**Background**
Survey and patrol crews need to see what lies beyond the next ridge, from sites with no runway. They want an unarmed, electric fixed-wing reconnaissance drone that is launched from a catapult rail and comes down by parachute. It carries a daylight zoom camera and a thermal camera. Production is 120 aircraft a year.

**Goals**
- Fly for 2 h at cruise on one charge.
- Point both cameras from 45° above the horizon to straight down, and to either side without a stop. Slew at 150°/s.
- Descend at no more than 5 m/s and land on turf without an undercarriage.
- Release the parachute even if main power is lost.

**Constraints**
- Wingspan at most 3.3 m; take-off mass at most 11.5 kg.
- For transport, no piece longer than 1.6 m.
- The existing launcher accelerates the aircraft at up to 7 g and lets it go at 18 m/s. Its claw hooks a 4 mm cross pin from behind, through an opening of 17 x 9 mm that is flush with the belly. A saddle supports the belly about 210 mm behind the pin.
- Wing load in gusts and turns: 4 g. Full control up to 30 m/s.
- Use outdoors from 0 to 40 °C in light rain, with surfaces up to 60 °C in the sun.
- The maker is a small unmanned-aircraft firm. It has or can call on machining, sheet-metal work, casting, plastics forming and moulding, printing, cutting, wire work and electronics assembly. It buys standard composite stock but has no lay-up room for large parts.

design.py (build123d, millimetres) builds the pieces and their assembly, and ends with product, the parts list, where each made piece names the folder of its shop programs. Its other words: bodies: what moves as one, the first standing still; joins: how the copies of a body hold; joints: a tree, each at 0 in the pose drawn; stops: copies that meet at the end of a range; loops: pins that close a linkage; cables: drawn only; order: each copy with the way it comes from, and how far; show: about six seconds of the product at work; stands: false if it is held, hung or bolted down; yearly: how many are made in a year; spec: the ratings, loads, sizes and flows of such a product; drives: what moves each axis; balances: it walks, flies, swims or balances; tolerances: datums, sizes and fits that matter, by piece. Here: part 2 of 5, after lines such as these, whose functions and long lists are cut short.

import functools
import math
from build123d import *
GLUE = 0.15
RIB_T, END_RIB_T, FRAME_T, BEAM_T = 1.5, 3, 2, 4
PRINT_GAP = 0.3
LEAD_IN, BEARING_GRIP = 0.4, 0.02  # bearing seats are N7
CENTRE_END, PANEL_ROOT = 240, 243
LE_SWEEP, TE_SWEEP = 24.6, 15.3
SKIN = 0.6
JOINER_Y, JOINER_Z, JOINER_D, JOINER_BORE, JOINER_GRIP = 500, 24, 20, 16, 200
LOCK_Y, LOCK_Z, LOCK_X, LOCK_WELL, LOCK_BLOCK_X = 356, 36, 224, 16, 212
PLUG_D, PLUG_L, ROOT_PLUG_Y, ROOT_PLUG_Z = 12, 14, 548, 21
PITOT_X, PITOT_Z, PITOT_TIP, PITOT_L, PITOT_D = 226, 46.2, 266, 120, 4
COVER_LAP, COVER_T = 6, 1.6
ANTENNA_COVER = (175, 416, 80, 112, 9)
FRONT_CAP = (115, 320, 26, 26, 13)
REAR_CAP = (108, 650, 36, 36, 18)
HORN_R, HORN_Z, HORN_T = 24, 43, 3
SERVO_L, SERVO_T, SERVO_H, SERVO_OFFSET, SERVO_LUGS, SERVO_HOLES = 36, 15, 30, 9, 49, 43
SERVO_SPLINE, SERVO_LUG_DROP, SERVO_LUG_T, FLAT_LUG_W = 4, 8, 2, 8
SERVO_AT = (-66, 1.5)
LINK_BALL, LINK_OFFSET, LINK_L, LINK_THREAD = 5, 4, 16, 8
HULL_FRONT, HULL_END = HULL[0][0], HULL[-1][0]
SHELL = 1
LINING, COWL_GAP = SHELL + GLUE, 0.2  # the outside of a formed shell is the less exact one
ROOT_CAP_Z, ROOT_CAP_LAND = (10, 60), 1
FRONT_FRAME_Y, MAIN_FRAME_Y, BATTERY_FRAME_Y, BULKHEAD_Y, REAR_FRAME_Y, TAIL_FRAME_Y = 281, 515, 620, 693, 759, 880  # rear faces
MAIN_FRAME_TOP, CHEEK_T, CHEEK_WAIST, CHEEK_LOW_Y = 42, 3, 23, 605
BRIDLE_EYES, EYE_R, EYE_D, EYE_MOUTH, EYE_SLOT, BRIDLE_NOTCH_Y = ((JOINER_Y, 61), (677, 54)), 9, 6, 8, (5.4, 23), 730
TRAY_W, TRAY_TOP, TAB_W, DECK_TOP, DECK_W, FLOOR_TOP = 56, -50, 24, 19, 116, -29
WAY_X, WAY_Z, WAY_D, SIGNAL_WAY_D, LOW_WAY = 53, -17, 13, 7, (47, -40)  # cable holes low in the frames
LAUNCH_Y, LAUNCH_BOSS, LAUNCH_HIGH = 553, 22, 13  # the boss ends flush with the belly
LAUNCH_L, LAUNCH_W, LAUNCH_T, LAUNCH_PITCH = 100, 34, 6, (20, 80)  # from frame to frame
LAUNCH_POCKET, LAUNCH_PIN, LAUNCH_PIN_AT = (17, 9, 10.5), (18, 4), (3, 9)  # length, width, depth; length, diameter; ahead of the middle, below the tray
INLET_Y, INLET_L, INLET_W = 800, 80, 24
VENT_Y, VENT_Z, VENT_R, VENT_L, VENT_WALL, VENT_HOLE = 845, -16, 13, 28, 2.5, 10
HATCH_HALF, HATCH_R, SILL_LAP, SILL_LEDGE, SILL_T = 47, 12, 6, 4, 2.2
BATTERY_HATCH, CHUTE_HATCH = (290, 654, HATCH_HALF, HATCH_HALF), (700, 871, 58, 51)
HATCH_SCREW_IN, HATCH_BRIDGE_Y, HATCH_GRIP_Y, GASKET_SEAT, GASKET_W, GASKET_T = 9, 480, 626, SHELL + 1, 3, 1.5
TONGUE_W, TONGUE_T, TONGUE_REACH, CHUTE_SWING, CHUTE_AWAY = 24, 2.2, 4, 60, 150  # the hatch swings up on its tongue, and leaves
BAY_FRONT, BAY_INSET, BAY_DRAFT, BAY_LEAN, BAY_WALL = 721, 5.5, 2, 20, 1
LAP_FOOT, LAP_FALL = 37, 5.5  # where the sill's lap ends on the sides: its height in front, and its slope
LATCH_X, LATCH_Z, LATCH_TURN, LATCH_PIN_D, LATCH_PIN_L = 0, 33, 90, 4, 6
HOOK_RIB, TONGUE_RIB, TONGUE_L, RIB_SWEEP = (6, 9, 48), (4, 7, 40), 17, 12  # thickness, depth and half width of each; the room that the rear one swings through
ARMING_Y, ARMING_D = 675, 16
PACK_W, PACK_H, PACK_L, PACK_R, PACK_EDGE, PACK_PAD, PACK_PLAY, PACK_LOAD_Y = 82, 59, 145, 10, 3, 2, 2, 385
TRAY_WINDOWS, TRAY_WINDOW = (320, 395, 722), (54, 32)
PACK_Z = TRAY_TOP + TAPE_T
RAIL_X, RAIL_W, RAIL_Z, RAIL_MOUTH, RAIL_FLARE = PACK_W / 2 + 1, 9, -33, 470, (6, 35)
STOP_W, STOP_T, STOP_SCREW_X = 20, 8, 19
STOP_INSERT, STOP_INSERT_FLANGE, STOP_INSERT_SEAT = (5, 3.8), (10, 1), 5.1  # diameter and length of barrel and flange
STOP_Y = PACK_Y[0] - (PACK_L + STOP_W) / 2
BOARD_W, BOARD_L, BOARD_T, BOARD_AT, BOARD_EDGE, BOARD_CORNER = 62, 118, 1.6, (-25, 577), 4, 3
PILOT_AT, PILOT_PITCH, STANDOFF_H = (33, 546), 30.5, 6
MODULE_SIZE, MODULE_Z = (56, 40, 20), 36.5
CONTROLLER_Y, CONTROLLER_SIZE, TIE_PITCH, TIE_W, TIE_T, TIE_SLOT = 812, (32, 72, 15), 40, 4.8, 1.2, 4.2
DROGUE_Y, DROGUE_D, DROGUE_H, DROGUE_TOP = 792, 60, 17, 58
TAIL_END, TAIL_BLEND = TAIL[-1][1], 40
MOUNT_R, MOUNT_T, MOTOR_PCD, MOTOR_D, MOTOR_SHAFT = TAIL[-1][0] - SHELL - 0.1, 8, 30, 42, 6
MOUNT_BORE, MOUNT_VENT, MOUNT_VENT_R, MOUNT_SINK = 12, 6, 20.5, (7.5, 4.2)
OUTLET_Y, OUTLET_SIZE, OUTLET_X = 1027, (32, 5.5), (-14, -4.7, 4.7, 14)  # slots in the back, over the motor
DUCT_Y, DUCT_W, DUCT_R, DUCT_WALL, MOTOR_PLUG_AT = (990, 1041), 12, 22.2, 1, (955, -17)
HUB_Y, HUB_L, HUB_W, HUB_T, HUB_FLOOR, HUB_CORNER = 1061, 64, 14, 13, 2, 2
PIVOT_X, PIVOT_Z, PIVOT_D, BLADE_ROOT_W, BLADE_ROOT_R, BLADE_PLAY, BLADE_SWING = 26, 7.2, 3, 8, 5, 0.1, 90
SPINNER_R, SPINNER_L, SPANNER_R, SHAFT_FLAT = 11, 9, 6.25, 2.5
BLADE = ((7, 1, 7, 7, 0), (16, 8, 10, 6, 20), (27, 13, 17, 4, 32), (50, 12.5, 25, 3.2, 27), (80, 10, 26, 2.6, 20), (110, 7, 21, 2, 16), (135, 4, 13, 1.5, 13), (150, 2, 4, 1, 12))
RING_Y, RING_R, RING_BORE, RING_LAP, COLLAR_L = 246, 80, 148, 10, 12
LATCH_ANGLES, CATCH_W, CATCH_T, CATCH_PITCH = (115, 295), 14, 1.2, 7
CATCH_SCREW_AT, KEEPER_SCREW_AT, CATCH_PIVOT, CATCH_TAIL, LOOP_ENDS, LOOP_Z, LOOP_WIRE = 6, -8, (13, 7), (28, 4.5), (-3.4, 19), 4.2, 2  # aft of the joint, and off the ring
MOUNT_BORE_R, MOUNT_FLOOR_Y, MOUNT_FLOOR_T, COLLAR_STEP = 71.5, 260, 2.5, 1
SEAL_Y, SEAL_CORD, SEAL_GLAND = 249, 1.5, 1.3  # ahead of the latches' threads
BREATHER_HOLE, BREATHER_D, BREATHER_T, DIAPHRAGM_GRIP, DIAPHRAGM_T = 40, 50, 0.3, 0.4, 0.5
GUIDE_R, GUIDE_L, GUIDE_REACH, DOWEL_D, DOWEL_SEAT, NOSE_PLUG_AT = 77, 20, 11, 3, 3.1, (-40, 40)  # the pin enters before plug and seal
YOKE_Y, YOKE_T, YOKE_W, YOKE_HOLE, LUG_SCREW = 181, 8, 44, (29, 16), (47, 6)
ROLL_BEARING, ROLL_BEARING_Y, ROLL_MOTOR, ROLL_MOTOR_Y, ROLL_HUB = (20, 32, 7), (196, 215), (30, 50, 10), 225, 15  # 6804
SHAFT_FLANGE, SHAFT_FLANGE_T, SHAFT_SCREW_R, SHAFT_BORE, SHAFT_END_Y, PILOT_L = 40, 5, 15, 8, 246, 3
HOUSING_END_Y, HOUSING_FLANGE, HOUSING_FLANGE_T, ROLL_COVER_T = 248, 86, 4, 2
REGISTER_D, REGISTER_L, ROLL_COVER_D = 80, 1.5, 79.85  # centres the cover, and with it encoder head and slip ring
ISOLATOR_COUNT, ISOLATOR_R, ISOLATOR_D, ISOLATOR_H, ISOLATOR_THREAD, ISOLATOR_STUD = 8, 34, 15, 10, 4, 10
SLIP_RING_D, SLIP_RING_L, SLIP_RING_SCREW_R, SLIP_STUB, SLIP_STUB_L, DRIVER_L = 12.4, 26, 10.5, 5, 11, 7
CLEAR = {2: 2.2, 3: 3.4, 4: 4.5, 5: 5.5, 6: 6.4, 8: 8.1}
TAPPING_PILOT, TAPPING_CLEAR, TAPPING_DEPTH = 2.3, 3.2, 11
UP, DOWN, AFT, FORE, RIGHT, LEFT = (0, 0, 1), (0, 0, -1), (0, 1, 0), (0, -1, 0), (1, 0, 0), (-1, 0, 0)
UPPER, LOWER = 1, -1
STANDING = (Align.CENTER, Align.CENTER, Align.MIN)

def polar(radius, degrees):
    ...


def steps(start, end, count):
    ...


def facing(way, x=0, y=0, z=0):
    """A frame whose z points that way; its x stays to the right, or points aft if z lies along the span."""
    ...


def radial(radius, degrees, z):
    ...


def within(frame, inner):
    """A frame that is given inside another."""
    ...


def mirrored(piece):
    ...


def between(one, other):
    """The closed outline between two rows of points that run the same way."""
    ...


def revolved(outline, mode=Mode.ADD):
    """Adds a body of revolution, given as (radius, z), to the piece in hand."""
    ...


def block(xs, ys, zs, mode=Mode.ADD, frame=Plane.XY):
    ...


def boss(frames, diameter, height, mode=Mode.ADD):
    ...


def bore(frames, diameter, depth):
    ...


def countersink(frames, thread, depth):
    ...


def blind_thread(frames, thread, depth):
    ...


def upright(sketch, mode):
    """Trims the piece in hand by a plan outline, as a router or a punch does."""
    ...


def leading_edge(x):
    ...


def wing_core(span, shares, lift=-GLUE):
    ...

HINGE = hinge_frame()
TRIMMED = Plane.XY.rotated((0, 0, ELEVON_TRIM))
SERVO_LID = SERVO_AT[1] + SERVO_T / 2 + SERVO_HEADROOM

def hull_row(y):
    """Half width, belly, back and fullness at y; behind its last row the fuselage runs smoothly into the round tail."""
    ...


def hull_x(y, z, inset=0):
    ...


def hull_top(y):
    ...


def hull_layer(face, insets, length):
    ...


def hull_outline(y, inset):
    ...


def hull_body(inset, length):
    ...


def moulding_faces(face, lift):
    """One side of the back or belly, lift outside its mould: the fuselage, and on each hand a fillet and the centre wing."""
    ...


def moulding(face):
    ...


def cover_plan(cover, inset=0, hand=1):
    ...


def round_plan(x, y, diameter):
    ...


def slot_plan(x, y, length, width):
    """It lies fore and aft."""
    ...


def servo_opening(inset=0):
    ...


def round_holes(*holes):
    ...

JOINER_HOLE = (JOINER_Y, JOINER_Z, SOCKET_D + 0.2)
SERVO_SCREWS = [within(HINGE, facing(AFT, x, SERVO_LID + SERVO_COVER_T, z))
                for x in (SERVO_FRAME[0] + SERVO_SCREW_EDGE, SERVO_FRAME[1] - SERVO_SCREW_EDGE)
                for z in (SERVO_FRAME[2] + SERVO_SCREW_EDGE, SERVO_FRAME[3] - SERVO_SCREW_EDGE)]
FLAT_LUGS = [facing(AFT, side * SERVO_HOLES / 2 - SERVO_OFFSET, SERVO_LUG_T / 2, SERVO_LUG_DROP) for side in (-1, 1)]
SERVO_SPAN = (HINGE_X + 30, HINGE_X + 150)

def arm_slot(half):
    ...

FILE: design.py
@functools.cache
def make_right_servo_cover():
    with BuildPart() as cover:
        add(wing_core(SERVO_SPAN, (0.2, 0.75), lift=SKIN))
        upright(servo_opening(PRINT_GAP + 0.3), Mode.INTERSECT)
        block((-200, 0), (-30, SERVO_LID), (0, 200), Mode.SUBTRACT, HINGE)
        arm_slot(12)
        bore(SERVO_SCREWS, TAPPING_CLEAR, 5)
        boss(SERVO_SCREWS, 6.2, 10, Mode.SUBTRACT)
    return cover.part


def make_left_servo_cover():
    return mirrored(make_right_servo_cover())


def servo_case():
    """Its top lies on z = 0, and the shaft points to -z."""
    with BuildPart() as case:
        with BuildSketch():
            with Locations((-SERVO_OFFSET, 0)):
                RectangleRounded(SERVO_L, SERVO_T, 1)
        extrude(amount=SERVO_H)
        boss([Plane.XY], 6.06, 8, Mode.SUBTRACT)
    return case.part


def make_servo():
    with BuildPart() as case:
        add(servo_case())
        with BuildSketch(Plane.XY.offset(SERVO_LUG_DROP)):
            with Locations((-SERVO_OFFSET, 0)):
                RectangleRounded(SERVO_LUGS, SERVO_T, 2)
                with GridLocations(SERVO_HOLES, 0, 2, 1):
                    Circle(CLEAR[2] / 2, mode=Mode.SUBTRACT)
        extrude(amount=SERVO_LUG_T)
    return case.part


def make_wing_servo():
    """It lies on its side, and is screwed down by two flat lugs."""
    with BuildPart() as case:
        add(servo_case())
        with BuildSketch(facing(AFT, -SERVO_OFFSET, 0, SERVO_LUG_DROP)):
            RectangleRounded(SERVO_LUGS, FLAT_LUG_W, 2)
            Rectangle(SERVO_L, FLAT_LUG_W, mode=Mode.SUBTRACT)
        extrude(amount=SERVO_LUG_T / 2, both=True)
        bore(FLAT_LUGS, TAPPING_CLEAR, SERVO_LUG_T)
    return case.part


def make_servo_arm():
    """Output shaft with its arm screwed on the 25-tooth spline; the arm points along y."""
    with BuildPart() as arm:
        boss([Plane.XY.offset(-SERVO_SPLINE)], 6, SERVO_SPLINE + 7.9)
        with BuildSketch(Plane.XY.offset(-SERVO_SPLINE - HORN_T)):
            Circle(5)
            Polygon((-4, 0), (4, 0), (3, HORN_R), (-3, HORN_R), align=None)
            with Locations((0, HORN_R)):
                Circle(3)
                Circle(CLEAR[2] / 2, mode=Mode.SUBTRACT)
        extrude(amount=HORN_T)
    return arm.part


def make_ball_link():
    with BuildPart() as link:
        Cylinder(4, 3)
        boss([facing(RIGHT, 3.4)], 5, LINK_L - 3.4)
        Sphere(LINK_BALL / 2 + 0.03, mode=Mode.SUBTRACT)
        bore([facing(RIGHT, LINK_L)], 3, LINK_THREAD + 1.5)
    return link.part


def make_link_ball():
    with BuildPart() as ball:
        Sphere(LINK_BALL / 2)
        Box(10, 10, 4, mode=Mode.INTERSECT)
        boss([Plane.XY.offset(1.8)], 3.6, LINK_OFFSET - 1.8)
        Cylinder(1.05, 10, mode=Mode.SUBTRACT)
    return ball.part


ROD_L = 50
ROD_ENDS = [Vector(*pivot, HORN_Z - LINK_OFFSET) + TRIMMED.y_dir * HORN_R for pivot in (SERVO_AT, (0, 0))]
LINKS = [within(HINGE, Plane(here, x_dir=there - here, z_dir=UP)) for here, there in (ROD_ENDS, ROD_ENDS[::-1])]
PUSHROD = Plane((LINKS[0].origin + LINKS[1].origin) / 2, z_dir=LINKS[0].x_dir).offset(ROD_L / 2)


# ---------------------------------------------------------------- Fuselage shells and hatches


def hatch_plan(hatch, inset=0):
    front, rear, front_half, rear_half = hatch
    with BuildSketch() as plan:
        Polygon((inset - front_half, front + inset), (front_half - inset, front + inset), (rear_half - inset, rear - inset), (inset - rear_half, rear - inset), align=None)
        fillet(plan.vertices(), HATCH_R - inset)
    return plan.sketch


CHEEK_X = DECK_W / 2 + GLUE
EYE_X = CHEEK_X + CHEEK_T / 2
DIAGONALS, SQUARE = (45, 135, 225, 315), (0, 90, 180, 270)
MOUNT_AT = TAIL_END - MOUNT_T
MOTOR = facing(AFT, y=MOUNT_AT)
TAIL_SCREWS = [within(MOTOR, radial(hull_row(MOUNT_AT + MOUNT_T / 2)[0] + 0.1, angle, MOUNT_T / 2)) for angle in DIAGONALS]
DRILLED_DEPTH = 6


def drilled_holes(face):
    """For the motor mount's screws, and for the arming socket or under the vent's cowl."""
    holes = [(seat.offset(2), CLEAR[3]) for seat in TAIL_SCREWS if face * seat.origin.Z > 0]
    if face == UPPER:
        return [*holes, (facing(UP, 0, ARMING_Y, hull_top(ARMING_Y) + 2), ARMING_D + 0.2)]
    return [*holes, (facing(LEFT, -hull_x(VENT_Y, VENT_Z) - 2, VENT_Y, VENT_Z), VENT_HOLE)]


def openings(face):
    """Each with its purpose, in plan."""
    if face == UPPER:
        return [("battery hatch", hatch_plan(BATTERY_HATCH)), ("parachute hatch", hatch_plan(CHUTE_HATCH)),
                *[("slot for a bridle eye", slot_plan(side * EYE_X, y, *EYE_SLOT[::-1])) for side in (-1, 1) for y, _ in BRIDLE_EYES],
                *[("cooling outlet", slot_plan(x, OUTLET_Y, *OUTLET_SIZE)) for x in OUTLET_X],
                ("pitot tube", slot_plan(PITOT_X, leading_edge(PITOT_X) + 12, 21, PITOT_D + 1.5))]
    return [("cooling inlet", slot_plan(0, INLET_Y, INLET_L, INLET_W)), ("launch socket", round_plan(0, LAUNCH_Y, LAUNCH_BOSS + 1)), ("antenna", cover_plan(ANTENNA_COVER, COVER_LAP)),
            ("front inspection hole", cover_plan(FRONT_CAP, COVER_LAP, -1)), ("rear inspection hole", cover_plan(REAR_CAP, COVER_LAP)),
            *[("wing lock", round_plan(side * LOCK_X, LOCK_Y, LOCK_WELL)) for side in (-1, 1)]]


def fuselage_shell(face):
    with BuildPart() as shell:
        add(moulding(face))
        with BuildSketch() as plan:
            add([outline for _, outline in openings(face)])
        upright(plan.sketch, Mode.SUBTRACT)
        for frame, diameter in drilled_holes(face):
            bore([frame], diameter, DRILLED_DEPTH)
    return shell.part


def make_back_shell():
    return fuselage_shell(UPPER)


def make_belly_shell():
    return fuselage_shell(LOWER)


def root_section(face):
    """The outside of a shell at its front edge, from the fuselage to the right wing's leading edge."""
    cuts = [edge for patch in moulding_faces(face, SHELL) if patch.center().X > RING_R / 2 for edge in Compound(patch.intersect(facing(AFT, y=HULL_FRONT)) or []).edges()]
    return sorted({round(point.X, 2): point for edge in cuts for point in edge.positions(steps(0, 1, 8))}.values(), key=lambda point: point.X)


@functools.cache
def make_right_root_cap():
    """Carries the leading edge on over the nose ring, where the shells' moulds would not let go"""
    lower, upper = root_section(LOWER), root_section(UPPER)
    with BuildPart() as cap:
        with BuildLine() as section:
            Spline(lower)
            Line(lower[-1], upper[-1])
            Spline(upper)
            Polyline(upper[0], (0, HULL_FRONT, 0), lower[0])
        extrude(Face(section.wire()), amount=ROOT_CAP_LAND, dir=FORE)
        extrude(cap.faces().sort_by(Axis.Y)[0], amount=RING_R / 2, dir=(*polar(-1, LE_SWEEP), 0))
        boss([facing(AFT, y=RING_Y)], 2 * (RING_R + GLUE), 2 * RING_L, Mode.SUBTRACT)
        block((0, CENTRE_END), (RING_Y, HULL_END), ROOT_CAP_Z, Mode.INTERSECT)
    return cap.part


def make_left_root_cap():
    return mirrored(make_right_root_cap())


def make_vent_cowl():
    axis = Axis((3 - hull_x(VENT_Y, VENT_Z), VENT_Y, VENT_Z), AFT)
    with BuildPart() as cowl:
        for wall, mode in ((0, Mode.ADD), (VENT_WALL, Mode.SUBTRACT)):
            with BuildSketch(Plane(axis.position)) as half:
                Ellipse(VENT_R - wall, VENT_L - 2 * wall)
                Rectangle(2 * VENT_R, 2 * VENT_L, align=(Align.MIN, Align.CENTER), mode=Mode.INTERSECT)
            revolve(axis=axis, mode=mode)
        block((-100, 0), (VENT_Y + 0.6 * VENT_L, HULL_END), (-50, 50), Mode.SUBTRACT)
        add(hull_body(-COWL_GAP, (VENT_Y - 40, VENT_Y + 40)), mode=Mode.SUBTRACT)
    return cowl.part


def hull_patch(hatch, insets, edge):
    """A piece of the back, between two depths, inside a hatch's outline."""
    with BuildPart() as patch:
        add(hull_layer(UPPER, insets, (hatch[0] - 10, hatch[1] + 10)))
        upright(hatch_plan(hatch, edge), Mode.INTERSECT)
    return patch.part


def hull_ring(hatch, insets, edges):
    with BuildPart() as ring:
        add(hull_patch(hatch, insets, edges[0]))
        upright(hatch_plan(hatch, edges[1]), Mode.SUBTRACT)
    return ring.part


def sill(hatch):
    return hull_ring(hatch, (LINING, LINING + SILL_T), (-SILL_LAP, SILL_LEDGE))


def stiff_sill(hatch, rim):
    """With a rim of that depth round its opening."""
    with BuildPart() as ring:
        add(sill(hatch))
        add(hull_patch(hatch, (LINING + 1, LINING + rim), SILL_LEDGE - 2.5))
        upright(hatch_plan(hatch, SILL_LEDGE), Mode.SUBTRACT)
    return ring.part


def back_band(insets, length, half):
    with BuildPart() as band:
        add(hull_layer(UPPER, insets, length))
        block((-half, half), (length[0] - 5, length[1] + 5), (0, 100), Mode.INTERSECT)
    return band.part


HATCH_SEATS = [facing(UP, 0, y, hull_top(y) - GASKET_SEAT) for y in (BATTERY_HATCH[0] + HATCH_SCREW_IN, HATCH_BRIDGE_Y, BATTERY_HATCH[1] - HATCH_SCREW_IN)]
HATCH_PAD, GASKET_EDGE = 3, 0.8


def make_battery_sill():
    with BuildPart() as ring:
        add(stiff_sill(BATTERY_HATCH, 7))
        add(back_band((LINING + 1.5, LINING + 5), (HATCH_BRIDGE_Y - 4, HATCH_BRIDGE_Y + 4), HATCH_HALF - 2))  # bridge for the middle screw
        boss([seat.offset(-8) for seat in HATCH_SEATS], 13, 8)
        add(hull_ring(BATTERY_HATCH, (0, GASKET_SEAT), (0, SILL_LEDGE + 0.2)), mode=Mode.SUBTRACT)
        bore(HATCH_SEATS, 4, 8)
    return ring.part


def make_hatch_gasket():
    return hull_ring(BATTERY_HATCH, (GASKET_SEAT - GASKET_T, GASKET_SEAT), (GASKET_EDGE, GASKET_EDGE + GASKET_W))


def make_battery_hatch():
    with BuildPart() as hatch:
        add(hull_patch(BATTERY_HATCH, (0, SHELL), 2 * PRINT_GAP))
        for y in steps(BATTERY_HATCH[0] + 40, BATTERY_HATCH[1] - 40, 4):
            add(back_band((SHELL / 2, 5), (y - 0.75, y + 0.75), HATCH_HALF - 8))
        with BuildSketch(facing(RIGHT, 0, HATCH_GRIP_Y, hull_top(HATCH_GRIP_Y) - SHELL / 2)):  # fin to lift it by
            Ellipse(13, 10)
            Rectangle(30, 12, align=(Align.CENTER, Align.MIN), mode=Mode.INTERSECT)
        extrude(amount=1.5, both=True)
        boss(HATCH_SEATS, 9, HATCH_PAD)
        boss(HATCH_SEATS[:1], CLEAR[3], HATCH_PAD, Mode.SUBTRACT)
        with BuildSketch(*HATCH_SEATS[1:]):
            SlotCenterToCenter(2, CLEAR[3], rotation=90)
        extrude(amount=HATCH_PAD, mode=Mode.SUBTRACT)
    return hatch.part


CHUTE_REAR = CHUTE_HATCH[1]
CHUTE_PIVOT = facing(RIGHT, 0, CHUTE_REAR - 2 * PRINT_GAP, hull_top(CHUTE_REAR))
BAY_BACK = facing((0, *polar(1, -BAY_LEAN)), 0, CHUTE_REAR - SILL_LEDGE, hull_top(CHUTE_REAR) - LINING - SILL_T)
LATCH_SERVO = facing(FORE, LATCH_X, BULKHEAD_Y + SERVO_LUG_T + SERVO_LUG_DROP, LATCH_Z)
LATCH_PIN = facing(AFT, LATCH_X, LATCH_SERVO.origin.Y + SERVO_SPLINE + HORN_T, LATCH_Z + HORN_R)
TONGUE_UNDER, TONGUE_ROOT = LINING + SILL_T + PRINT_GAP, (CHUTE_REAR - TONGUE_L, CHUTE_REAR - 5)


def bay(wall):
    """The room for the parachute, grown by a wall: its sides have draft, and its back leans aft, the way that the bag is drawn."""
    with BuildPart() as room:
        with BuildSketch(Plane.XY.offset(FLOOR_TOP)):
            add(hatch_plan(CHUTE_HATCH, BAY_INSET - wall))
        extrude(amount=110, taper=-BAY_DRAFT)
        block((-100, 100), (0, BAY_FRONT - wall), (-100, 100), Mode.SUBTRACT)
        block((-100, 100), (-200, 200), (wall, 100), Mode.SUBTRACT, BAY_BACK)
    return room.part


def clear_of_rear_pack(gap):
    block((-100, 100), (0, REAR_FRAME_Y + gap), (-100, DECK_TOP + gap), Mode.SUBTRACT)


def tongue_room(gap):
    block((-12 - gap, 2 * PRINT_GAP), (-11 - gap, 5), (-TONGUE_W / 2 - gap, TONGUE_W / 2 + gap), Mode.SUBTRACT, CHUTE_PIVOT)


def make_parachute_sill():
    """The ledge for the hatch, with smooth walls down to the floor: the bag cannot spread under it."""
    with BuildPart() as walls:
        add(bay(BAY_WALL))
        add(hull_body(LINING + 0.5, CHUTE_HATCH[:2]), mode=Mode.INTERSECT)
        block((-100, 100), CHUTE_HATCH[:2], (-100, FLOOR_TOP + GLUE), Mode.SUBTRACT)
        clear_of_rear_pack(GLUE)
    with BuildPart() as tub:
        add(sill(CHUTE_HATCH))
        block((-100, 100), (-50, 250), (-100, 0), Mode.SUBTRACT, facing((0, *polar(1, 90 - LAP_FALL)), 0, CHUTE_HATCH[0], LAP_FOOT))
        add(walls.part)
        add(bay(0), mode=Mode.SUBTRACT)
        tongue_room(0.5)
    return tub.part


def hook_and_spines():
    """The hook's face is an arc about the servo's shaft, so the hatch's pull cannot turn the latch. The pilot chute's crown is fixed to the spines."""
    face = HORN_R - LATCH_PIN_D / 2 - PRINT_GAP
    with BuildPart() as under:
        with BuildSketch(LATCH_SERVO.offset(-SERVO_SPLINE - HORN_T - 1)):
            Circle(face)
            Circle(face - 4, mode=Mode.SUBTRACT)
            with Locations((-7, 0)):
                Rectangle(12, HORN_R, align=Align.MIN, mode=Mode.INTERSECT)
            with Locations((-7, face - 4)):
                Rectangle(4.4, HORN_R, align=Align.MIN)
        extrude(amount=2 - LATCH_PIN_L)
        with BuildSketch(facing(UP, 0, DROGUE_Y, DROGUE_TOP)):
            with GridLocations(DROGUE_D / 2, 0, 2, 1):
                Rectangle(3, 0.8 * DROGUE_D)
        extrude(amount=20)
        add(hull_body(SHELL / 2, CHUTE_HATCH[:2]), mode=Mode.INTERSECT)
    return under.part


def make_parachute_hatch():
    """The latch holds its front, and a tongue under the sill its rear. Unlatched, it flies off with the pilot chute and leaves the way aft clear."""
    with BuildPart() as hatch:
        add(hull_patch(CHUTE_HATCH, (0, SHELL), 2 * PRINT_GAP))
        add(hook_and_spines())
        for y, (thickness, depth, half) in ((LATCH_PIN.origin.Y + LATCH_PIN_L / 2, HOOK_RIB), (TONGUE_ROOT[0], TONGUE_RIB)):
            add(back_band((SHELL / 3, depth), (y - thickness / 2, y + thickness / 2), half))  # ribs spread the pull of hook and tongue over the hatch's width
        add(back_band((SHELL / 2, TONGUE_UNDER + 1), TONGUE_ROOT, TONGUE_W / 2))
        add(back_band((TONGUE_UNDER, TONGUE_UNDER + TONGUE_T), (TONGUE_ROOT[0], CHUTE_REAR + TONGUE_REACH), TONGUE_W / 2))
        with BuildSketch() as notches:  # the bridle's legs come out here
            with Locations(*[(side * CHUTE_HATCH[2], BRIDLE_NOTCH_Y) for side in (-1, 1)]):
                SlotOverall(22, 8)
        upright(notches.sketch, Mode.SUBTRACT)
    return hatch.part


# ---------------------------------------------------------------- Fuselage structure


def slots(width, height, *centres):
    with Locations(*centres):
        Rectangle(width + 2 * GLUE, height + 2 * GLUE, mode=Mode.SUBTRACT)


def frame_face(y, top=100):
    """The section inside the shells up to a height."""
    with BuildSketch() as section:
        add(facing(FORE, y=y).to_local_coords(Face(hull_outline(y, LINING))))
        with Locations((0, top)):
            Rectangle(200, 100, align=(Align.CENTER, Align.MIN), mode=Mode.SUBTRACT)
    return section.sketch


TRAY_SLOT, DECK_Z, FLOOR_Z = TRAY_TOP - BEAM_T / 2, DECK_TOP - FRAME_T / 2, FLOOR_TOP - FRAME_T / 2
DECK_TAB_X, UNDER_DECK = 32, DECK_TOP - FRAME_T - GLUE
POWER_WAY, SIGNAL_WAY = (-WAY_X, WAY_Z, WAY_D), (WAY_X, WAY_Z, SIGNAL_WAY_D)


def make_front_frame():
    with BuildPart() as frame:
        with BuildSketch():
            add(frame_face(FRONT_FRAME_Y))
            slots(TAB_W, BEAM_T, (0, TRAY_SLOT))
            round_holes((0, 0, 76), (*NOSE_PLUG_AT, PLUG_D + 0.2))
        extrude(amount=FRAME_T)
    return frame.part


def tunnel_face(y, top=100):
    """A frame that the battery packs pass, and that carries their tray and rails."""
    with BuildSketch() as section:
        add(frame_face(y, top))
        with Locations((0, PACK_Z + PACK_H / 2)):
            RectangleRounded(PACK_W + 2 * PACK_PLAY, PACK_H + 2 * PACK_PLAY, PACK_R, mode=Mode.SUBTRACT)
        slots(TRAY_W, BEAM_T, (0, TRAY_SLOT))
        slots(2 * (RAIL_X + RAIL_W), BEAM_T, (0, RAIL_Z))
        round_holes(POWER_WAY)
    return section.sketch


def between_cheeks():
    with Locations((-CHEEK_X - 50, 0), (CHEEK_X + 50, 0)):
        Rectangle(100 + 2 * GLUE, 100, align=(Align.CENTER, Align.MIN), mode=Mode.SUBTRACT)


def make_main_frame():
    with BuildPart() as frame:
        with BuildSketch():
            add(tunnel_face(MAIN_FRAME_Y, MODULE_Z + MODULE_SIZE[2]))
            with Locations(*[(side * (MODULE_SIZE[0] / 2 + 50), MAIN_FRAME_TOP) for side in (-1, 1)]):  # the power module sits on the tongue between
                Rectangle(100, 100, align=(Align.CENTER, Align.MIN), mode=Mode.SUBTRACT)
            with Locations((PACK_W / 2, WAY_Z)):  # the rear pack's lead slides through
                SlotOverall(2 * WAY_D, WAY_D, mode=Mode.SUBTRACT)
            slots(TAB_W / 2, FRAME_T, (-DECK_TAB_X, DECK_Z), (DECK_TAB_X, DECK_Z))
            between_cheeks()
        extrude(amount=FRAME_T)
    return frame.part


def make_battery_frame():
    with BuildPart() as frame:
        with BuildSketch():
            add(tunnel_face(BATTERY_FRAME_Y, UNDER_DECK))
            between_cheeks()
        extrude(amount=FRAME_T)
    return frame.part


LATCH_SCREWS = [LATCH_X - SERVO_OFFSET + side * SERVO_HOLES / 2 for side in (-1, 1)]
CHEEK_TAB_Z = 15


def make_bulkhead():
    with BuildPart() as frame:
        with BuildSketch():
            add(tunnel_face(BULKHEAD_Y))
            slots(TAB_W / 2, FRAME_T, (-DECK_TAB_X, DECK_Z), (DECK_TAB_X, DECK_Z))
            slots(TAB_W, FRAME_T, (0, DECK_Z))
            slots(CHEEK_T, TAB_W / 2, (-EYE_X, CHEEK_TAB_Z), (EYE_X, CHEEK_TAB_Z))
            slots(SERVO_L, SERVO_T, (LATCH_X - SERVO_OFFSET, LATCH_Z))
            round_holes(SIGNAL_WAY, *[(x, LATCH_Z, CLEAR[2]) for x in LATCH_SCREWS])
        extrude(amount=FRAME_T)
    return frame.part


def make_rear_frame():
    """Takes the packs' push at launch, and that of the carriage's saddle."""
    with BuildPart() as frame:
        with BuildSketch():
            add(frame_face(REAR_FRAME_Y, UNDER_DECK))
            slots(TAB_W, BEAM_T, (0, TRAY_SLOT))
            slots(TAB_W, FRAME_T, (0, FLOOR_Z))
            for side in (-1, 1):  # the leads pass under the parachute's floor
                with Locations((side * LOW_WAY[0], LOW_WAY[1])):
                    SlotCenterPoint((side * 5, -4), (0, 0), WAY_D, mode=Mode.SUBTRACT)
        extrude(amount=FRAME_T)
    return frame.part


def make_battery_rail():
    """Leads the packs through the frames, from a flared mouth."""
    flare, flare_l = RAIL_FLARE
    with BuildPart() as rail:
        with BuildSketch():
            Polygon((RAIL_X + flare, RAIL_MOUTH), (RAIL_X + RAIL_W, RAIL_MOUTH), (RAIL_X + RAIL_W, BULKHEAD_Y), (RAIL_X, BULKHEAD_Y), (RAIL_X, RAIL_MOUTH + flare_l), align=None)
        extrude(amount=BEAM_T)
    return rail.part


def make_keel():
    """Leads the launch's pull from the tray into the belly."""
    stations, top = steps(BATTERY_FRAME_Y + GLUE, BULKHEAD_Y - FRAME_T - GLUE, 4), TRAY_TOP - BEAM_T - GLUE
    with BuildPart() as keel:
        with BuildSketch():
            add(Face(between([(y, LINING - hull_row(y)[1]) for y in stations], [(y, top) for y in stations])))
        extrude(amount=BEAM_T, dir=UP)
    return keel.part


EYE_SEATS = [frame for y, z in BRIDLE_EYES for frame in (facing(UP, y, z, CHEEK_T), facing(DOWN, y, z))]


def make_socket_cheek():
    """A beam from the wing's socket to the bulkhead. Its two eyes stand out of the back and take the parachute's bridle."""
    rear, rear_eye = BULKHEAD_Y - FRAME_T - GLUE, BRIDLE_EYES[1][0]
    with BuildPart() as cheek:
        with BuildSketch():
            Polygon((JOINER_Y - 26, GLUE), (rear, GLUE), (rear, 30), (rear_eye - EYE_R, 30), (rear_eye - 3 * EYE_R, UNDER_DECK), (CHEEK_LOW_Y, UNDER_DECK), (ROOT_PLUG_Y + 15, CHEEK_WAIST),
                    (ROOT_PLUG_Y - 12, CHEEK_WAIST), (JOINER_Y + 17, MAIN_FRAME_TOP), (JOINER_Y - 17, MAIN_FRAME_TOP), align=None)
            for y, z in BRIDLE_EYES:
                SlotCenterPoint((y, (z + CHEEK_TAB_Z) / 2), (y, z), 2 * EYE_R)
            with Locations((rear, CHEEK_TAB_Z)):
                Rectangle(2 * FRAME_T, TAB_W / 2)
            round_holes(JOINER_HOLE)
        extrude(amount=CHEEK_T)
        with Locations(*EYE_SEATS):
            CounterSinkHole(EYE_D / 2, EYE_MOUTH / 2, CHEEK_T / 2, counter_sink_angle=90)
    return cheek.part


def board_between(width, front, rear):
    with Locations((0, (front + rear) / 2)):
        Rectangle(width, rear - front)


LAUNCH_SCREWS = [(sx * LAUNCH_PITCH[0] / 2, sy * LAUNCH_PITCH[1] / 2) for sx in (-1, 1) for sy in (-1, 1)]
LAUNCH_PLATE_Y = (MAIN_FRAME_Y + BATTERY_FRAME_Y - FRAME_T) / 2
TRAY_SINKS = [facing(UP, x, LAUNCH_PLATE_Y + y, BEAM_T) for x, y in LAUNCH_SCREWS]
STOP_THREADS = [facing(UP, side * STOP_SCREW_X, STOP_Y, BEAM_T) for side in (-1, 1)]


def tie_slots(width, *stations):
    slots(TIE_SLOT, TIE_W + 1, *[(side * (width + TIE_T) / 2, y) for side in (-1, 1) for y in stations])


def make_battery_tray():
    with BuildPart() as tray:
        with BuildSketch():
            board_between(TRAY_W, FRONT_FRAME_Y, REAR_FRAME_Y - FRAME_T)
            board_between(TAB_W, FRONT_FRAME_Y - FRAME_T, REAR_FRAME_Y)
            for y in TRAY_WINDOWS:
                add(slot_plan(0, y, *TRAY_WINDOW), mode=Mode.SUBTRACT)
        extrude(amount=BEAM_T)
        countersink(TRAY_SINKS, 5, BEAM_T)
        bore(STOP_THREADS, STOP_INSERT_SEAT, BEAM_T)
    return tray.part


BOARD_HOLES = [(sx * (BOARD_W / 2 - BOARD_EDGE), sy * (BOARD_L / 2 - BOARD_EDGE)) for sx in (-1, 1) for sy in (-1, 1)]
PILOT_HOLES = [(sx * PILOT_PITCH / 2, sy * PILOT_PITCH / 2) for sx in (-1, 1) for sy in (-1, 1)]
STANDOFFS = [(at[0] + x, at[1] + y) for at, holes in ((BOARD_AT, BOARD_HOLES), (PILOT_AT, PILOT_HOLES)) for x, y in holes]
DECK_WAY = (0, 664)


def make_avionics_tray():
    with BuildPart() as tray:
        with BuildSketch():
            board_between(DECK_W, MAIN_FRAME_Y, BULKHEAD_Y - FRAME_T)
            with Locations((-DECK_TAB_X, 0), (DECK_TAB_X, 0)):
                board_between(TAB_W / 2, MAIN_FRAME_Y - FRAME_T, BULKHEAD_Y)
            with Locations(BOARD_AT):
                RectangleRounded(BOARD_W - 24, BOARD_L - 30, 8, mode=Mode.SUBTRACT)
            with Locations(DECK_WAY):
                RectangleRounded(28, 44, 8, mode=Mode.SUBTRACT)
            slots(32, 19, *[(side * DECK_W / 2, BULKHEAD_Y - FRAME_T - 9.5) for side in (-1, 1)])  # leads go down beside the pack
            round_holes(*[(x, y, CLEAR[3]) for x, y in STANDOFFS])
        extrude(amount=FRAME_T)
    return tray.part


def make_battery_lid():
    with BuildPart() as lid:
        with BuildSketch():
            board_between(DECK_W, BULKHEAD_Y, REAR_FRAME_Y)
            board_between(TAB_W, BULKHEAD_Y - FRAME_T, REAR_FRAME_Y)
        extrude(amount=FRAME_T)
    return lid.part


TIE_Y = [CONTROLLER_Y + side * TIE_PITCH / 2 for side in (-1, 1)]


def make_parachute_floor():
    edge = [(hull_x(y, FLOOR_TOP - FRAME_T, LINING + 0.05), y) for y in steps(REAR_FRAME_Y, TAIL_FRAME_Y - FRAME_T - GLUE, 5)]
    with BuildPart() as floor:
        with BuildSketch():
            add(Face(between(edge, [(-x, y) for x, y in edge])))
            board_between(TAB_W, REAR_FRAME_Y - FRAME_T, REAR_FRAME_Y + 1)
            tie_slots(CONTROLLER_SIZE[0], *TIE_Y)
        extrude(amount=FRAME_T)
    return floor.part


STOP_HOLES = [facing(UP, side * STOP_SCREW_X, 0, STOP_T) for side in (-1, 1)]


def make_battery_stop():
    with BuildPart() as stop:
        with BuildSketch():
            RectangleRounded(TRAY_W, STOP_W, 1.5)
        extrude(amount=STOP_T)
        bore(STOP_HOLES, CLEAR[3], STOP_T)
    return stop.part


LAUNCH_CORNER, SOCKET_AT = 6, LAUNCH_PLATE_Y - LAUNCH_Y
LAUNCH_PIN_SEAT = facing(RIGHT, LAUNCH_BOSS / 2, SOCKET_AT + LAUNCH_PIN_AT[0], LAUNCH_PIN_AT[1])


def make_launch_plate():
    """Its boss is a flush socket with a cross pin. The launch carriage's claw takes the pin from behind: it pushes, and holds the nose down, while a saddle
    bears under the rear frame. When the carriage brakes, the pin runs out of the claw, and the claw swings down."""
    length, width, depth = LAUNCH_POCKET
    with BuildPart() as plate:
        with BuildSketch():
            RectangleRounded(LAUNCH_W, LAUNCH_L, LAUNCH_CORNER)
        extrude(amount=LAUNCH_T)
        boss([facing(UP, y=SOCKET_AT)], LAUNCH_BOSS, LAUNCH_HIGH)
        extrude(Plane.XY.offset(LAUNCH_HIGH) * slot_plan(0, SOCKET_AT, length, width), amount=-depth, mode=Mode.SUBTRACT)
        bore([LAUNCH_PIN_SEAT], LAUNCH_PIN[1] + 0.1, LAUNCH_BOSS)
        with Locations(*LAUNCH_SCREWS):
            Hole(5 / 2)
    return plate.part


TAIL_WAY = (50, 17, -39.5)  # width, height, z


def make_tail_frame():
    """Cooling air and motor leads pass under the floor; the controller slides out that way."""
    with BuildPart() as frame:
        with BuildSketch():
            add(frame_face(TAIL_FRAME_Y))
            with Locations((0, TAIL_WAY[2])):
                SlotOverall(*TAIL_WAY[:2], mode=Mode.SUBTRACT)
            round_holes((0, 5, 48))
        extrude(amount=FRAME_T)
    return frame.part


# ---------------------------------------------------------------- Motor and propeller

MOUNT_THREADS = [radial(MOUNT_R, angle, MOUNT_T / 2) for angle in DIAGONALS]
MOTOR_SCREWS = [polar(MOTOR_PCD / 2, angle) for angle in SQUARE]
MOUNT_VENTS = [polar(MOUNT_VENT_R, angle) for angle in steps(22.5, 337.5, 7)]
MOTOR_PLUG = facing(AFT, 0, *MOTOR_PLUG_AT)


def make_lead_guard():
    """Bonded on the motor mount, it slides into the tail with it. It holds the motor's socket, and keeps the leads off the spinning bell."""
    seat, half = Plane(MOTOR.to_local_coords(MOTOR_PLUG.origin)).offset(2), DUCT_W / 2 + DUCT_WALL
    with BuildPart() as guard:
        block((-half, half), (DUCT_R, MOUNT_R), (seat.origin.Z, -GLUE))
        block((-DUCT_W / 2, DUCT_W / 2), (0, MOUNT_R), (seat.origin.Z, 0), Mode.SUBTRACT)
        block((-half, half), (DUCT_R, DUCT_R + DUCT_WALL), [y - MOUNT_AT for y in DUCT_Y])
        block((-2 * half, 2 * half), (DUCT_R, MOUNT_R), (-2, -GLUE))  # foot
        block((-half, half), (0, MOUNT_R), (0, 8), frame=seat)
        boss([seat], PLUG_D + 3, 8)
        boss([seat], PLUG_D + 0.2, 8, Mode.SUBTRACT)
        Cylinder(MOUNT_R - PRINT_GAP, 2 * (MOUNT_AT - MOTOR_PLUG_AT[0]), mode=Mode.INTERSECT)
    return guard.part


MOUNT_THREAD_L = 7
MOUNT_OUTSIDE = [(MOUNT_R - 0.5, 0), (MOUNT_R, 0.5), (MOUNT_R, MOUNT_T - 0.5), (MOUNT_R - 0.5, MOUNT_T)]

def make_motor_mount():
    """Motor face: four M4 on a 30 mm circle."""
    with BuildPart() as mount:
        revolved([(MOUNT_BORE / 2, 0), *MOUNT_OUTSIDE, (MOUNT_BORE / 2, MOUNT_T)])
        with Locations(Plane.XY.offset(MOUNT_T)):
            with Locations(*MOTOR_SCREWS):
                CounterBoreHole(CLEAR[4] / 2, MOUNT_SINK[0] / 2, MOUNT_SINK[1])
            with Locations(*MOUNT_VENTS):
                Hole(MOUNT_VENT / 2)
        blind_thread(MOUNT_THREADS, 3, MOUNT_THREAD_L)
    return mount.part


def make_motor_stator():
    with BuildPart() as stator:
        revolved([(3.03, 0), (MOTOR_D / 2 - 3, 0), (MOTOR_D / 2, -5), (MOTOR_D / 2, -8), (8, -8), (8, -13), (17.5, -13), (17.5, -42), (3.03, -42)])
        bore([facing(UP, *at) for at in MOTOR_SCREWS], 4, 7.5)
    return stator.part


DRIVE_FACE = HUB_Y - MOUNT_AT
SHAFT_TIP = DRIVE_FACE + HUB_T + SPINNER_L


def make_motor_rotor():
    with BuildPart() as rotor:
        revolved([(0, SHAFT_TIP), (MOTOR_SHAFT / 2, SHAFT_TIP), (MOTOR_SHAFT / 2, DRIVE_FACE), (5.5, DRIVE_FACE), (5.5, 0.2), (MOTOR_SHAFT / 2, 0.2), (MOTOR_SHAFT / 2, -42.1),
                  (5, -42.1), (5, -46), (18, -46), (18, -9), (MOTOR_D / 2, -9), (MOTOR_D / 2, -47), (16, -51), (0, -51)])
        bore([facing(UP, *polar(12, angle), -45) for angle in steps(0, 300, 5)], 7, 7)
        block((-5, 5), (SHAFT_FLAT, 5), (DRIVE_FACE + 3, DRIVE_FACE + HUB_T - 3), Mode.SUBTRACT)
    return rotor.part


FORK_W, FORK_X = BLADE_ROOT_W + BLADE_PLAY, PIVOT_X - BLADE_ROOT_R - 0.2
FORK_CORNER, HUB_BORE, PIVOT_HOLE = 1.6, MOTOR_SHAFT + 0.05, PIVOT_D + 0.1
HUB_SET_SCREW = facing(AFT, 0, HUB_W / 2, HUB_T / 2)
PIVOTS = [facing(AFT, side * PIVOT_X, HUB_W / 2, PIVOT_Z) for side in (-1, 1)]


def make_propeller_yoke():
    with BuildPart() as yoke:
        with BuildSketch():
            RectangleRounded(HUB_L, HUB_W, HUB_CORNER)
            Circle(HUB_BORE / 2, mode=Mode.SUBTRACT)
        extrude(amount=HUB_T)
        with BuildSketch(Plane.XY.offset(HUB_FLOOR)):
            with GridLocations(2 * FORK_X + 20, 0, 2, 1):
                RectangleRounded(20, FORK_W, FORK_CORNER)
        extrude(amount=HUB_T, mode=Mode.SUBTRACT)
        bore(PIVOTS, PIVOT_HOLE, HUB_W)
        bore([HUB_SET_SCREW], 3, HUB_W / 2)
    return yoke.part


SPINNER_OUTSIDE = [(SPINNER_R - 2.4, SPINNER_L), (SPINNER_R - 0.7, SPINNER_L - 3), (SPINNER_R, 2), (SPINNER_R, 0)]
SPANNER_PIN = (2.5, 4)
SPANNER_HOLES = [facing(UP, side * SPANNER_R, 0, SPINNER_L) for side in (-1, 1)]


def make_spinner():
    with BuildPart() as spinner:
        revolved([(MOTOR_SHAFT / 2, SPINNER_L), *SPINNER_OUTSIDE, (MOTOR_SHAFT / 2, 0)])
        bore(SPANNER_HOLES, *SPANNER_PIN)  # for a pin spanner
    return spinner.part


def blade_section(z, out, chord, thickness, pitch):
    sides = [[(face * thickness * (0.1 + 0.4 * math.sin(math.pi * t)), chord * (t - 0.5)) for t in steps(0, 1, 4)] for face in (-1, 1)]
    return between(*sides).moved(Pos(out, 0, z) * Rot(0, 0, pitch))


def make_blade():
    """Folded: it lies along z, and opens toward x about y."""
    with BuildPart() as blade:
        with BuildSketch(Plane.XZ):
            Circle(BLADE_ROOT_R)
            Rectangle(2 * BLADE_ROOT_R, BLADE[0][0] + 1, align=(Align.CENTER, Align.MIN))
            Circle(PIVOT_D / 2 + 0.03, mode=Mode.SUBTRACT)
        extrude(amount=BLADE_ROOT_W / 2, both=True)
        chamfer([edge for cheek in blade.faces().filter_by(Plane.XZ) for edge in cheek.outer_wire().edges()], 1)
        add(Solid.make_loft([blade_section(*row) for row in BLADE]))
    return blade.part


# ---------------------------------------------------------------- Nose ring and mount

RING_L, RING_SEAT = HULL_FRONT - RING_Y, 13
CATCH_SPREAD = math.degrees(CATCH_PITCH / 2 / RING_R)
RING_LAP_R = hull_row(HULL_FRONT + RING_LAP)[1] - LINING
RING_OUTSIDE = [(RING_LAP_R - 0.4, RING_L + RING_LAP), (RING_LAP_R, RING_L + RING_LAP - 0.4), (RING_R - LINING, RING_L), (RING_R, RING_L), (RING_R, 0)]
RING_INSIDE = [(RING_BORE / 2 + 3, RING_L + RING_LAP), (RING_BORE / 2 + 3, RING_SEAT + 3), (RING_BORE / 2, RING_SEAT), (RING_BORE / 2, 1.5), (RING_BORE / 2 + 0.6, 0)]
RING_THREADS = [radial(RING_R, angle + side * CATCH_SPREAD, CATCH_SCREW_AT) for angle in LATCH_ANGLES for side in (-1, 1)]
RING_WALL = RING_R - RING_BORE / 2
GUIDE_AT, GUIDE_HOLE, GUIDE_MOUTH = polar(GUIDE_R, 270), (DOWEL_D + 0.3, GUIDE_REACH + 0.8), 4.5


def make_nose_ring():
    with BuildPart() as ring:
        revolved(RING_OUTSIDE + RING_INSIDE[::-1])
        bore(RING_THREADS, 3, RING_WALL + 1)
        with Locations(facing(DOWN, *GUIDE_AT)):
            CounterSinkHole(GUIDE_HOLE[0] / 2, GUIDE_MOUTH / 2, GUIDE_HOLE[1], counter_sink_angle=90)
    return ring.part


SPIGOT_R, SPIGOT_END = RING_BORE / 2 - 0.05, MOUNT_FLOOR_Y + MOUNT_FLOOR_T - RING_Y
SEAL_GROOVE = (RING_BORE / 2 - SEAL_GLAND, SEAL_Y - RING_Y - 1, SEAL_Y - RING_Y + 1)
COLLAR_OUTSIDE = [(SPIGOT_R - 0.8, SPIGOT_END), (SPIGOT_R, SPIGOT_END - 2), (SPIGOT_R, 0), (RING_R, 0), (RING_R, -COLLAR_L)]
COLLAR_INSIDE = [(RING_BORE / 2, -COLLAR_L), (RING_BORE / 2, -COLLAR_STEP), (MOUNT_BORE_R, -COLLAR_STEP), (MOUNT_BORE_R, MOUNT_FLOOR_Y - RING_Y), (BREATHER_HOLE / 2, MOUNT_FLOOR_Y - RING_Y), (BREATHER_HOLE / 2, SPIGOT_END)]
COLLAR_THREADS = [radial(RING_R, angle + side * CATCH_SPREAD, KEEPER_SCREW_AT) for angle in LATCH_ANGLES for side in (-1, 1)]
ISOLATORS = [polar(ISOLATOR_R, 360 * (k + 0.5) / ISOLATOR_COUNT) for k in range(ISOLATOR_COUNT)]
MOUNT_PLUG, MOUNT_PLUG_HOLE = (NOSE_PLUG_AT[0], -NOSE_PLUG_AT[1]), PLUG_D + 0.1


def make_nose_mount():
    groove_r, groove_front, groove_rear = SEAL_GROOVE
    with BuildPart() as mount:
        revolved(COLLAR_OUTSIDE + COLLAR_INSIDE)
        revolved([(groove_r, groove_front), (RING_R, groove_front), (RING_R, groove_rear), (groove_r, groove_rear)], Mode.SUBTRACT)
        for centres, diameter in ((ISOLATORS, CLEAR[ISOLATOR_THREAD]), ([MOUNT_PLUG], MOUNT_PLUG_HOLE)):
            bore([facing(UP, *at, SPIGOT_END) for at in centres], diameter, MOUNT_FLOOR_T)
        bore(COLLAR_THREADS, 3, RING_WALL + 1)
        bore([facing(UP, *GUIDE_AT)], DOWEL_SEAT, COLLAR_L)
    return mount.part


def make_nose_diaphragm():
    """Bonded on the collar's step and stretched over the housing's flange, it keeps controller, slip ring and roll motor dry, and gives with the isolators."""
    return sleeve(HOUSING_FLANGE - DIAPHRAGM_GRIP, RING_BORE - 0.4, DIAPHRAGM_T)


def catch_foot(fore, aft, screws_at):
    """Adds a plate that is curved to the ring; x points aft from the joint, and z outward."""
    block((fore, aft), (-CATCH_W / 2, CATCH_W / 2), (-1, CATCH_T))
    boss([facing(RIGHT, fore, 0, -RING_R)], 2 * RING_R, aft - fore, Mode.SUBTRACT)
    boss([Plane((screws_at, 0, -RING_R), z_dir=(0, *polar(1, 90 + side * CATCH_SPREAD))) for side in (-1, 1)], CLEAR[3], RING_R + 2, Mode.SUBTRACT)


def make_nose_latch():
    """A draw latch, shut: its loop pulls below the lever's pivot, past centre."""
    (pivot, high), (tail, low), (bar, pin) = CATCH_PIVOT, CATCH_TAIL, LOOP_ENDS
    with BuildPart() as latch:
        catch_foot(2.5, pivot + 3, CATCH_SCREW_AT)
        block((pivot - 2.5, pivot + 2.5), (CATCH_T - CATCH_W / 2, CATCH_W / 2 - CATCH_T), (CATCH_T / 2, high))
        with BuildSketch(Plane.XZ):
            Polygon((pivot - 3, 2), (tail, 2), (tail, low), (pivot + 3, high + 3), (pivot - 3, high + 3), align=None)
            fillet(vertices().group_by(Axis.Y)[-1], 2.5)
        extrude(amount=CATCH_W / 2, both=True)
        block((pivot + 3, tail), (CATCH_T - CATCH_W / 2, CATCH_W / 2 - CATCH_T), (2, low - CATCH_T), Mode.SUBTRACT)
        with BuildSketch(Plane.XY.offset(LOOP_Z)) as loop:
            with Locations(((bar + pin) / 2, 0)):
                RectangleRounded(pin - bar, CATCH_W + LOOP_WIRE + 1, LOOP_WIRE)
        with BuildSketch(Plane((bar, 0, LOOP_Z), z_dir=AFT)) as wire:
            Circle(LOOP_WIRE / 2)
        sweep(wire.sketch, path=Pos(0, 0, LOOP_Z) * loop.sketch_local.wire())
    return latch.part


def make_latch_keeper():
    hook = LOOP_ENDS[0] + LOOP_WIRE / 2
    with BuildPart() as keeper:
        catch_foot(0.5 - COLLAR_L, hook + CATCH_T, KEEPER_SCREW_AT)
        block((hook, hook + CATCH_T), (-5, 5), (CATCH_T / 2, LOOP_Z + LOOP_WIRE / 2 + CATCH_T))
        block((hook - CATCH_T, hook), (-5, 5), (LOOP_Z + LOOP_WIRE / 2, LOOP_Z + LOOP_WIRE / 2 + CATCH_T))
    return keeper.part


# ---------------------------------------------------------------- Roll joint

HOUSING_Y = ROLL_BEARING_Y[0]
HOUSING_L = HOUSING_END_Y - HOUSING_Y
SEAT_R, STATOR_R = (ROLL_BEARING[1] - BEARING_GRIP) / 2, ROLL_MOTOR[1] / 2 + 0.02
REAR_SEAT = ROLL_BEARING_Y[1] - HOUSING_Y
CAN_AT, STATOR_AT = REAR_SEAT + ROLL_BEARING[2], ROLL_MOTOR_Y - HOUSING_Y
HOUSING_OUTSIDE = [(SEAT_R + 2.5, 0), (SEAT_R + 3, 0.5), (SEAT_R + 3, CAN_AT - 3), (ROLL_MOTOR[1] / 2 + 1, CAN_AT - 3), (ROLL_MOTOR[1] / 2 + 2, CAN_AT - 2),
                   (ROLL_MOTOR[1] / 2 + 2, HOUSING_L - HOUSING_FLANGE_T), (HOUSING_FLANGE / 2, HOUSING_L - HOUSING_FLANGE_T), (HOUSING_FLANGE / 2, HOUSING_L + REGISTER_L)]
HOUSING_FRONT_BORE = [(SEAT_R + 0.4, 0), (SEAT_R, 0.4), (SEAT_R, ROLL_BEARING[2]), (SEAT_R - 1.5, ROLL_BEARING[2])]
HOUSING_REGISTER = [(REGISTER_D / 2 + 0.3, HOUSING_L + REGISTER_L), (REGISTER_D / 2, HOUSING_L + REGISTER_L - 0.3), (REGISTER_D / 2, HOUSING_L)]
HOUSING_REAR_BORE = [*HOUSING_REGISTER, (STATOR_R + 0.5, HOUSING_L), (STATOR_R, HOUSING_L - 0.5), (STATOR_R, STATOR_AT), (STATOR_R - 2, STATOR_AT), (STATOR_R - 2, CAN_AT),
                     (SEAT_R + 0.4, CAN_AT), (SEAT_R, CAN_AT - 0.4), (SEAT_R, REAR_SEAT), (SEAT_R - 1.5, REAR_SEAT)]


def make_roll_housing():
    with BuildPart() as housing:
        revolved(HOUSING_OUTSIDE + HOUSING_REAR_BORE + HOUSING_FRONT_BORE[::-1])
        bore([facing(UP, *at, HOUSING_L) for at in ISOLATORS], CLEAR[ISOLATOR_THREAD], HOUSING_FLANGE_T)
    return housing.part


SHAFT_Y = YOKE_Y + YOKE_T
SHAFT_R, SHAFT_L = ROLL_BEARING[0] / 2, SHAFT_END_Y - SHAFT_Y
SHAFT_OUTSIDE = [(SHAFT_R - 0.7, SHAFT_L), (SHAFT_R, SHAFT_L - 0.7), (SHAFT_R, HOUSING_Y - SHAFT_Y), (SHAFT_R + 1.6, HOUSING_Y - SHAFT_Y), (SHAFT_R + 1.6, SHAFT_FLANGE_T),
                 (SHAFT_FLANGE / 2, SHAFT_FLANGE_T), (SHAFT_FLANGE / 2, 0)]
SHAFT_PILOT = [(SHAFT_R - 0.52, -PILOT_L), (SHAFT_R - 0.02, 0.5 - PILOT_L), (SHAFT_R - 0.02, 0)]
SLIP_RING_Y = HOUSING_END_Y + ROLL_COVER_T
SLIP_STUB_Y = SLIP_RING_Y - SLIP_RING_L - SLIP_STUB_L
SHAFT_ROOM = SLIP_RING_Y - SLIP_RING_L - 1 - SHAFT_Y
SHAFT_INSIDE = [(SLIP_RING_D / 2 + 0.8, SHAFT_L), (SLIP_RING_D / 2 + 0.8, SHAFT_ROOM), (SHAFT_BORE / 2, SHAFT_ROOM - 1.8)]
SHAFT_SCREWS = [polar(SHAFT_SCREW_R, angle) for angle in DIAGONALS]
ROLL_HUB_Y = ROLL_BEARING_Y[1] + ROLL_BEARING[2]
ROLL_NUT_Y = ROLL_HUB_Y + ROLL_HUB + 3
SHAFT_THREAD_L = SHAFT_END_Y - ROLL_NUT_Y + 2


def make_roll_shaft():
    with BuildPart() as shaft:
        revolved(SHAFT_OUTSIDE + SHAFT_PILOT[::-1] + [(SHAFT_BORE / 2, -PILOT_L)] + SHAFT_INSIDE[::-1])
        boss([facing(UP, *at) for at in SHAFT_SCREWS], 3, SHAFT_FLANGE_T, Mode.SUBTRACT)
    return shaft.part


SPACER_BORE, SPACER_D, SPACER_L = ROLL_BEARING[0] + 0.1, ROLL_BEARING[0] + 3.4, REAR_SEAT - ROLL_BEARING[2]


def make_roll_spacer():
    """As long as the housing's shoulder: the ring nut clamps a solid stack, and none of its force crosses the balls."""
    return sleeve(SPACER_BORE, SPACER_D, SPACER_L)


SLIP_RING_SCREWS = [polar(SLIP_RING_SCREW_R, angle) for angle in (30, 150, 270)]
COVER_WAY = polar(20, 135)


def make_roll_cover():
    with BuildPart() as cover:
        with BuildSketch():
            Circle(ROLL_COVER_D / 2)
            round_holes((0, 0, SLIP_RING_D + 0.2), (*COVER_WAY, 9), *[(*at, CLEAR[ISOLATOR_THREAD]) for at in ISOLATORS], *[(*at, 2) for at in SLIP_RING_SCREWS])
        extrude(amount=ROLL_COVER_T)
    return cover.part


def sleeve(inside, outside, length):
    with BuildPart() as ring:
        Cylinder(outside / 2, length, align=STANDING)
        Cylinder(inside / 2, length, align=STANDING, mode=Mode.SUBTRACT)
    return ring.part


def bearing_race(bearing):
    return bearing[0] + 0.32 * (bearing[1] - bearing[0])


def bearing_ring(seat, race, width):
    with BuildPart() as ring:
        add(sleeve(min(seat, race), max(seat, race), width))
        chamfer(ring.edges().filter_by(GeomType.CIRCLE).filter_by(lambda edge: abs(2 * edge.radius - seat) < 0.01), 0.3)
    return ring.part


def make_inner_ring(bearing):
    return bearing_ring(bearing[0], bearing_race(bearing), bearing[2])


def make_outer_ring(bearing):
    return bearing_ring(bearing[1], bearing_race(bearing) + 0.06, bearing[2])


def make_stator(motor):
    return sleeve(motor[0] + 0.8, motor[1], motor[2])


def make_rotor(motor, bearing, hub, start):
    """Magnets on a hub that bears on the bearing's inner ring."""
    with BuildPart() as rotor:
        Cylinder(bearing_race(bearing) / 2 - 0.2, hub, align=STANDING)
        boss([Plane.XY.offset(start)], motor[0], motor[2])
        Cylinder(bearing[0] / 2 + 0.02, hub, align=STANDING, mode=Mode.SUBTRACT)
    return rotor.part


def make_ring_nut():
    with BuildPart() as nut:
        with BuildSketch():
            Circle(SHAFT_R + 4)
            Circle(SHAFT_R, mode=Mode.SUBTRACT)
            with PolarLocations(SHAFT_R + 4, 4):
                Rectangle(3, 4, mode=Mode.SUBTRACT)
        extrude(amount=5)
    return nut.part
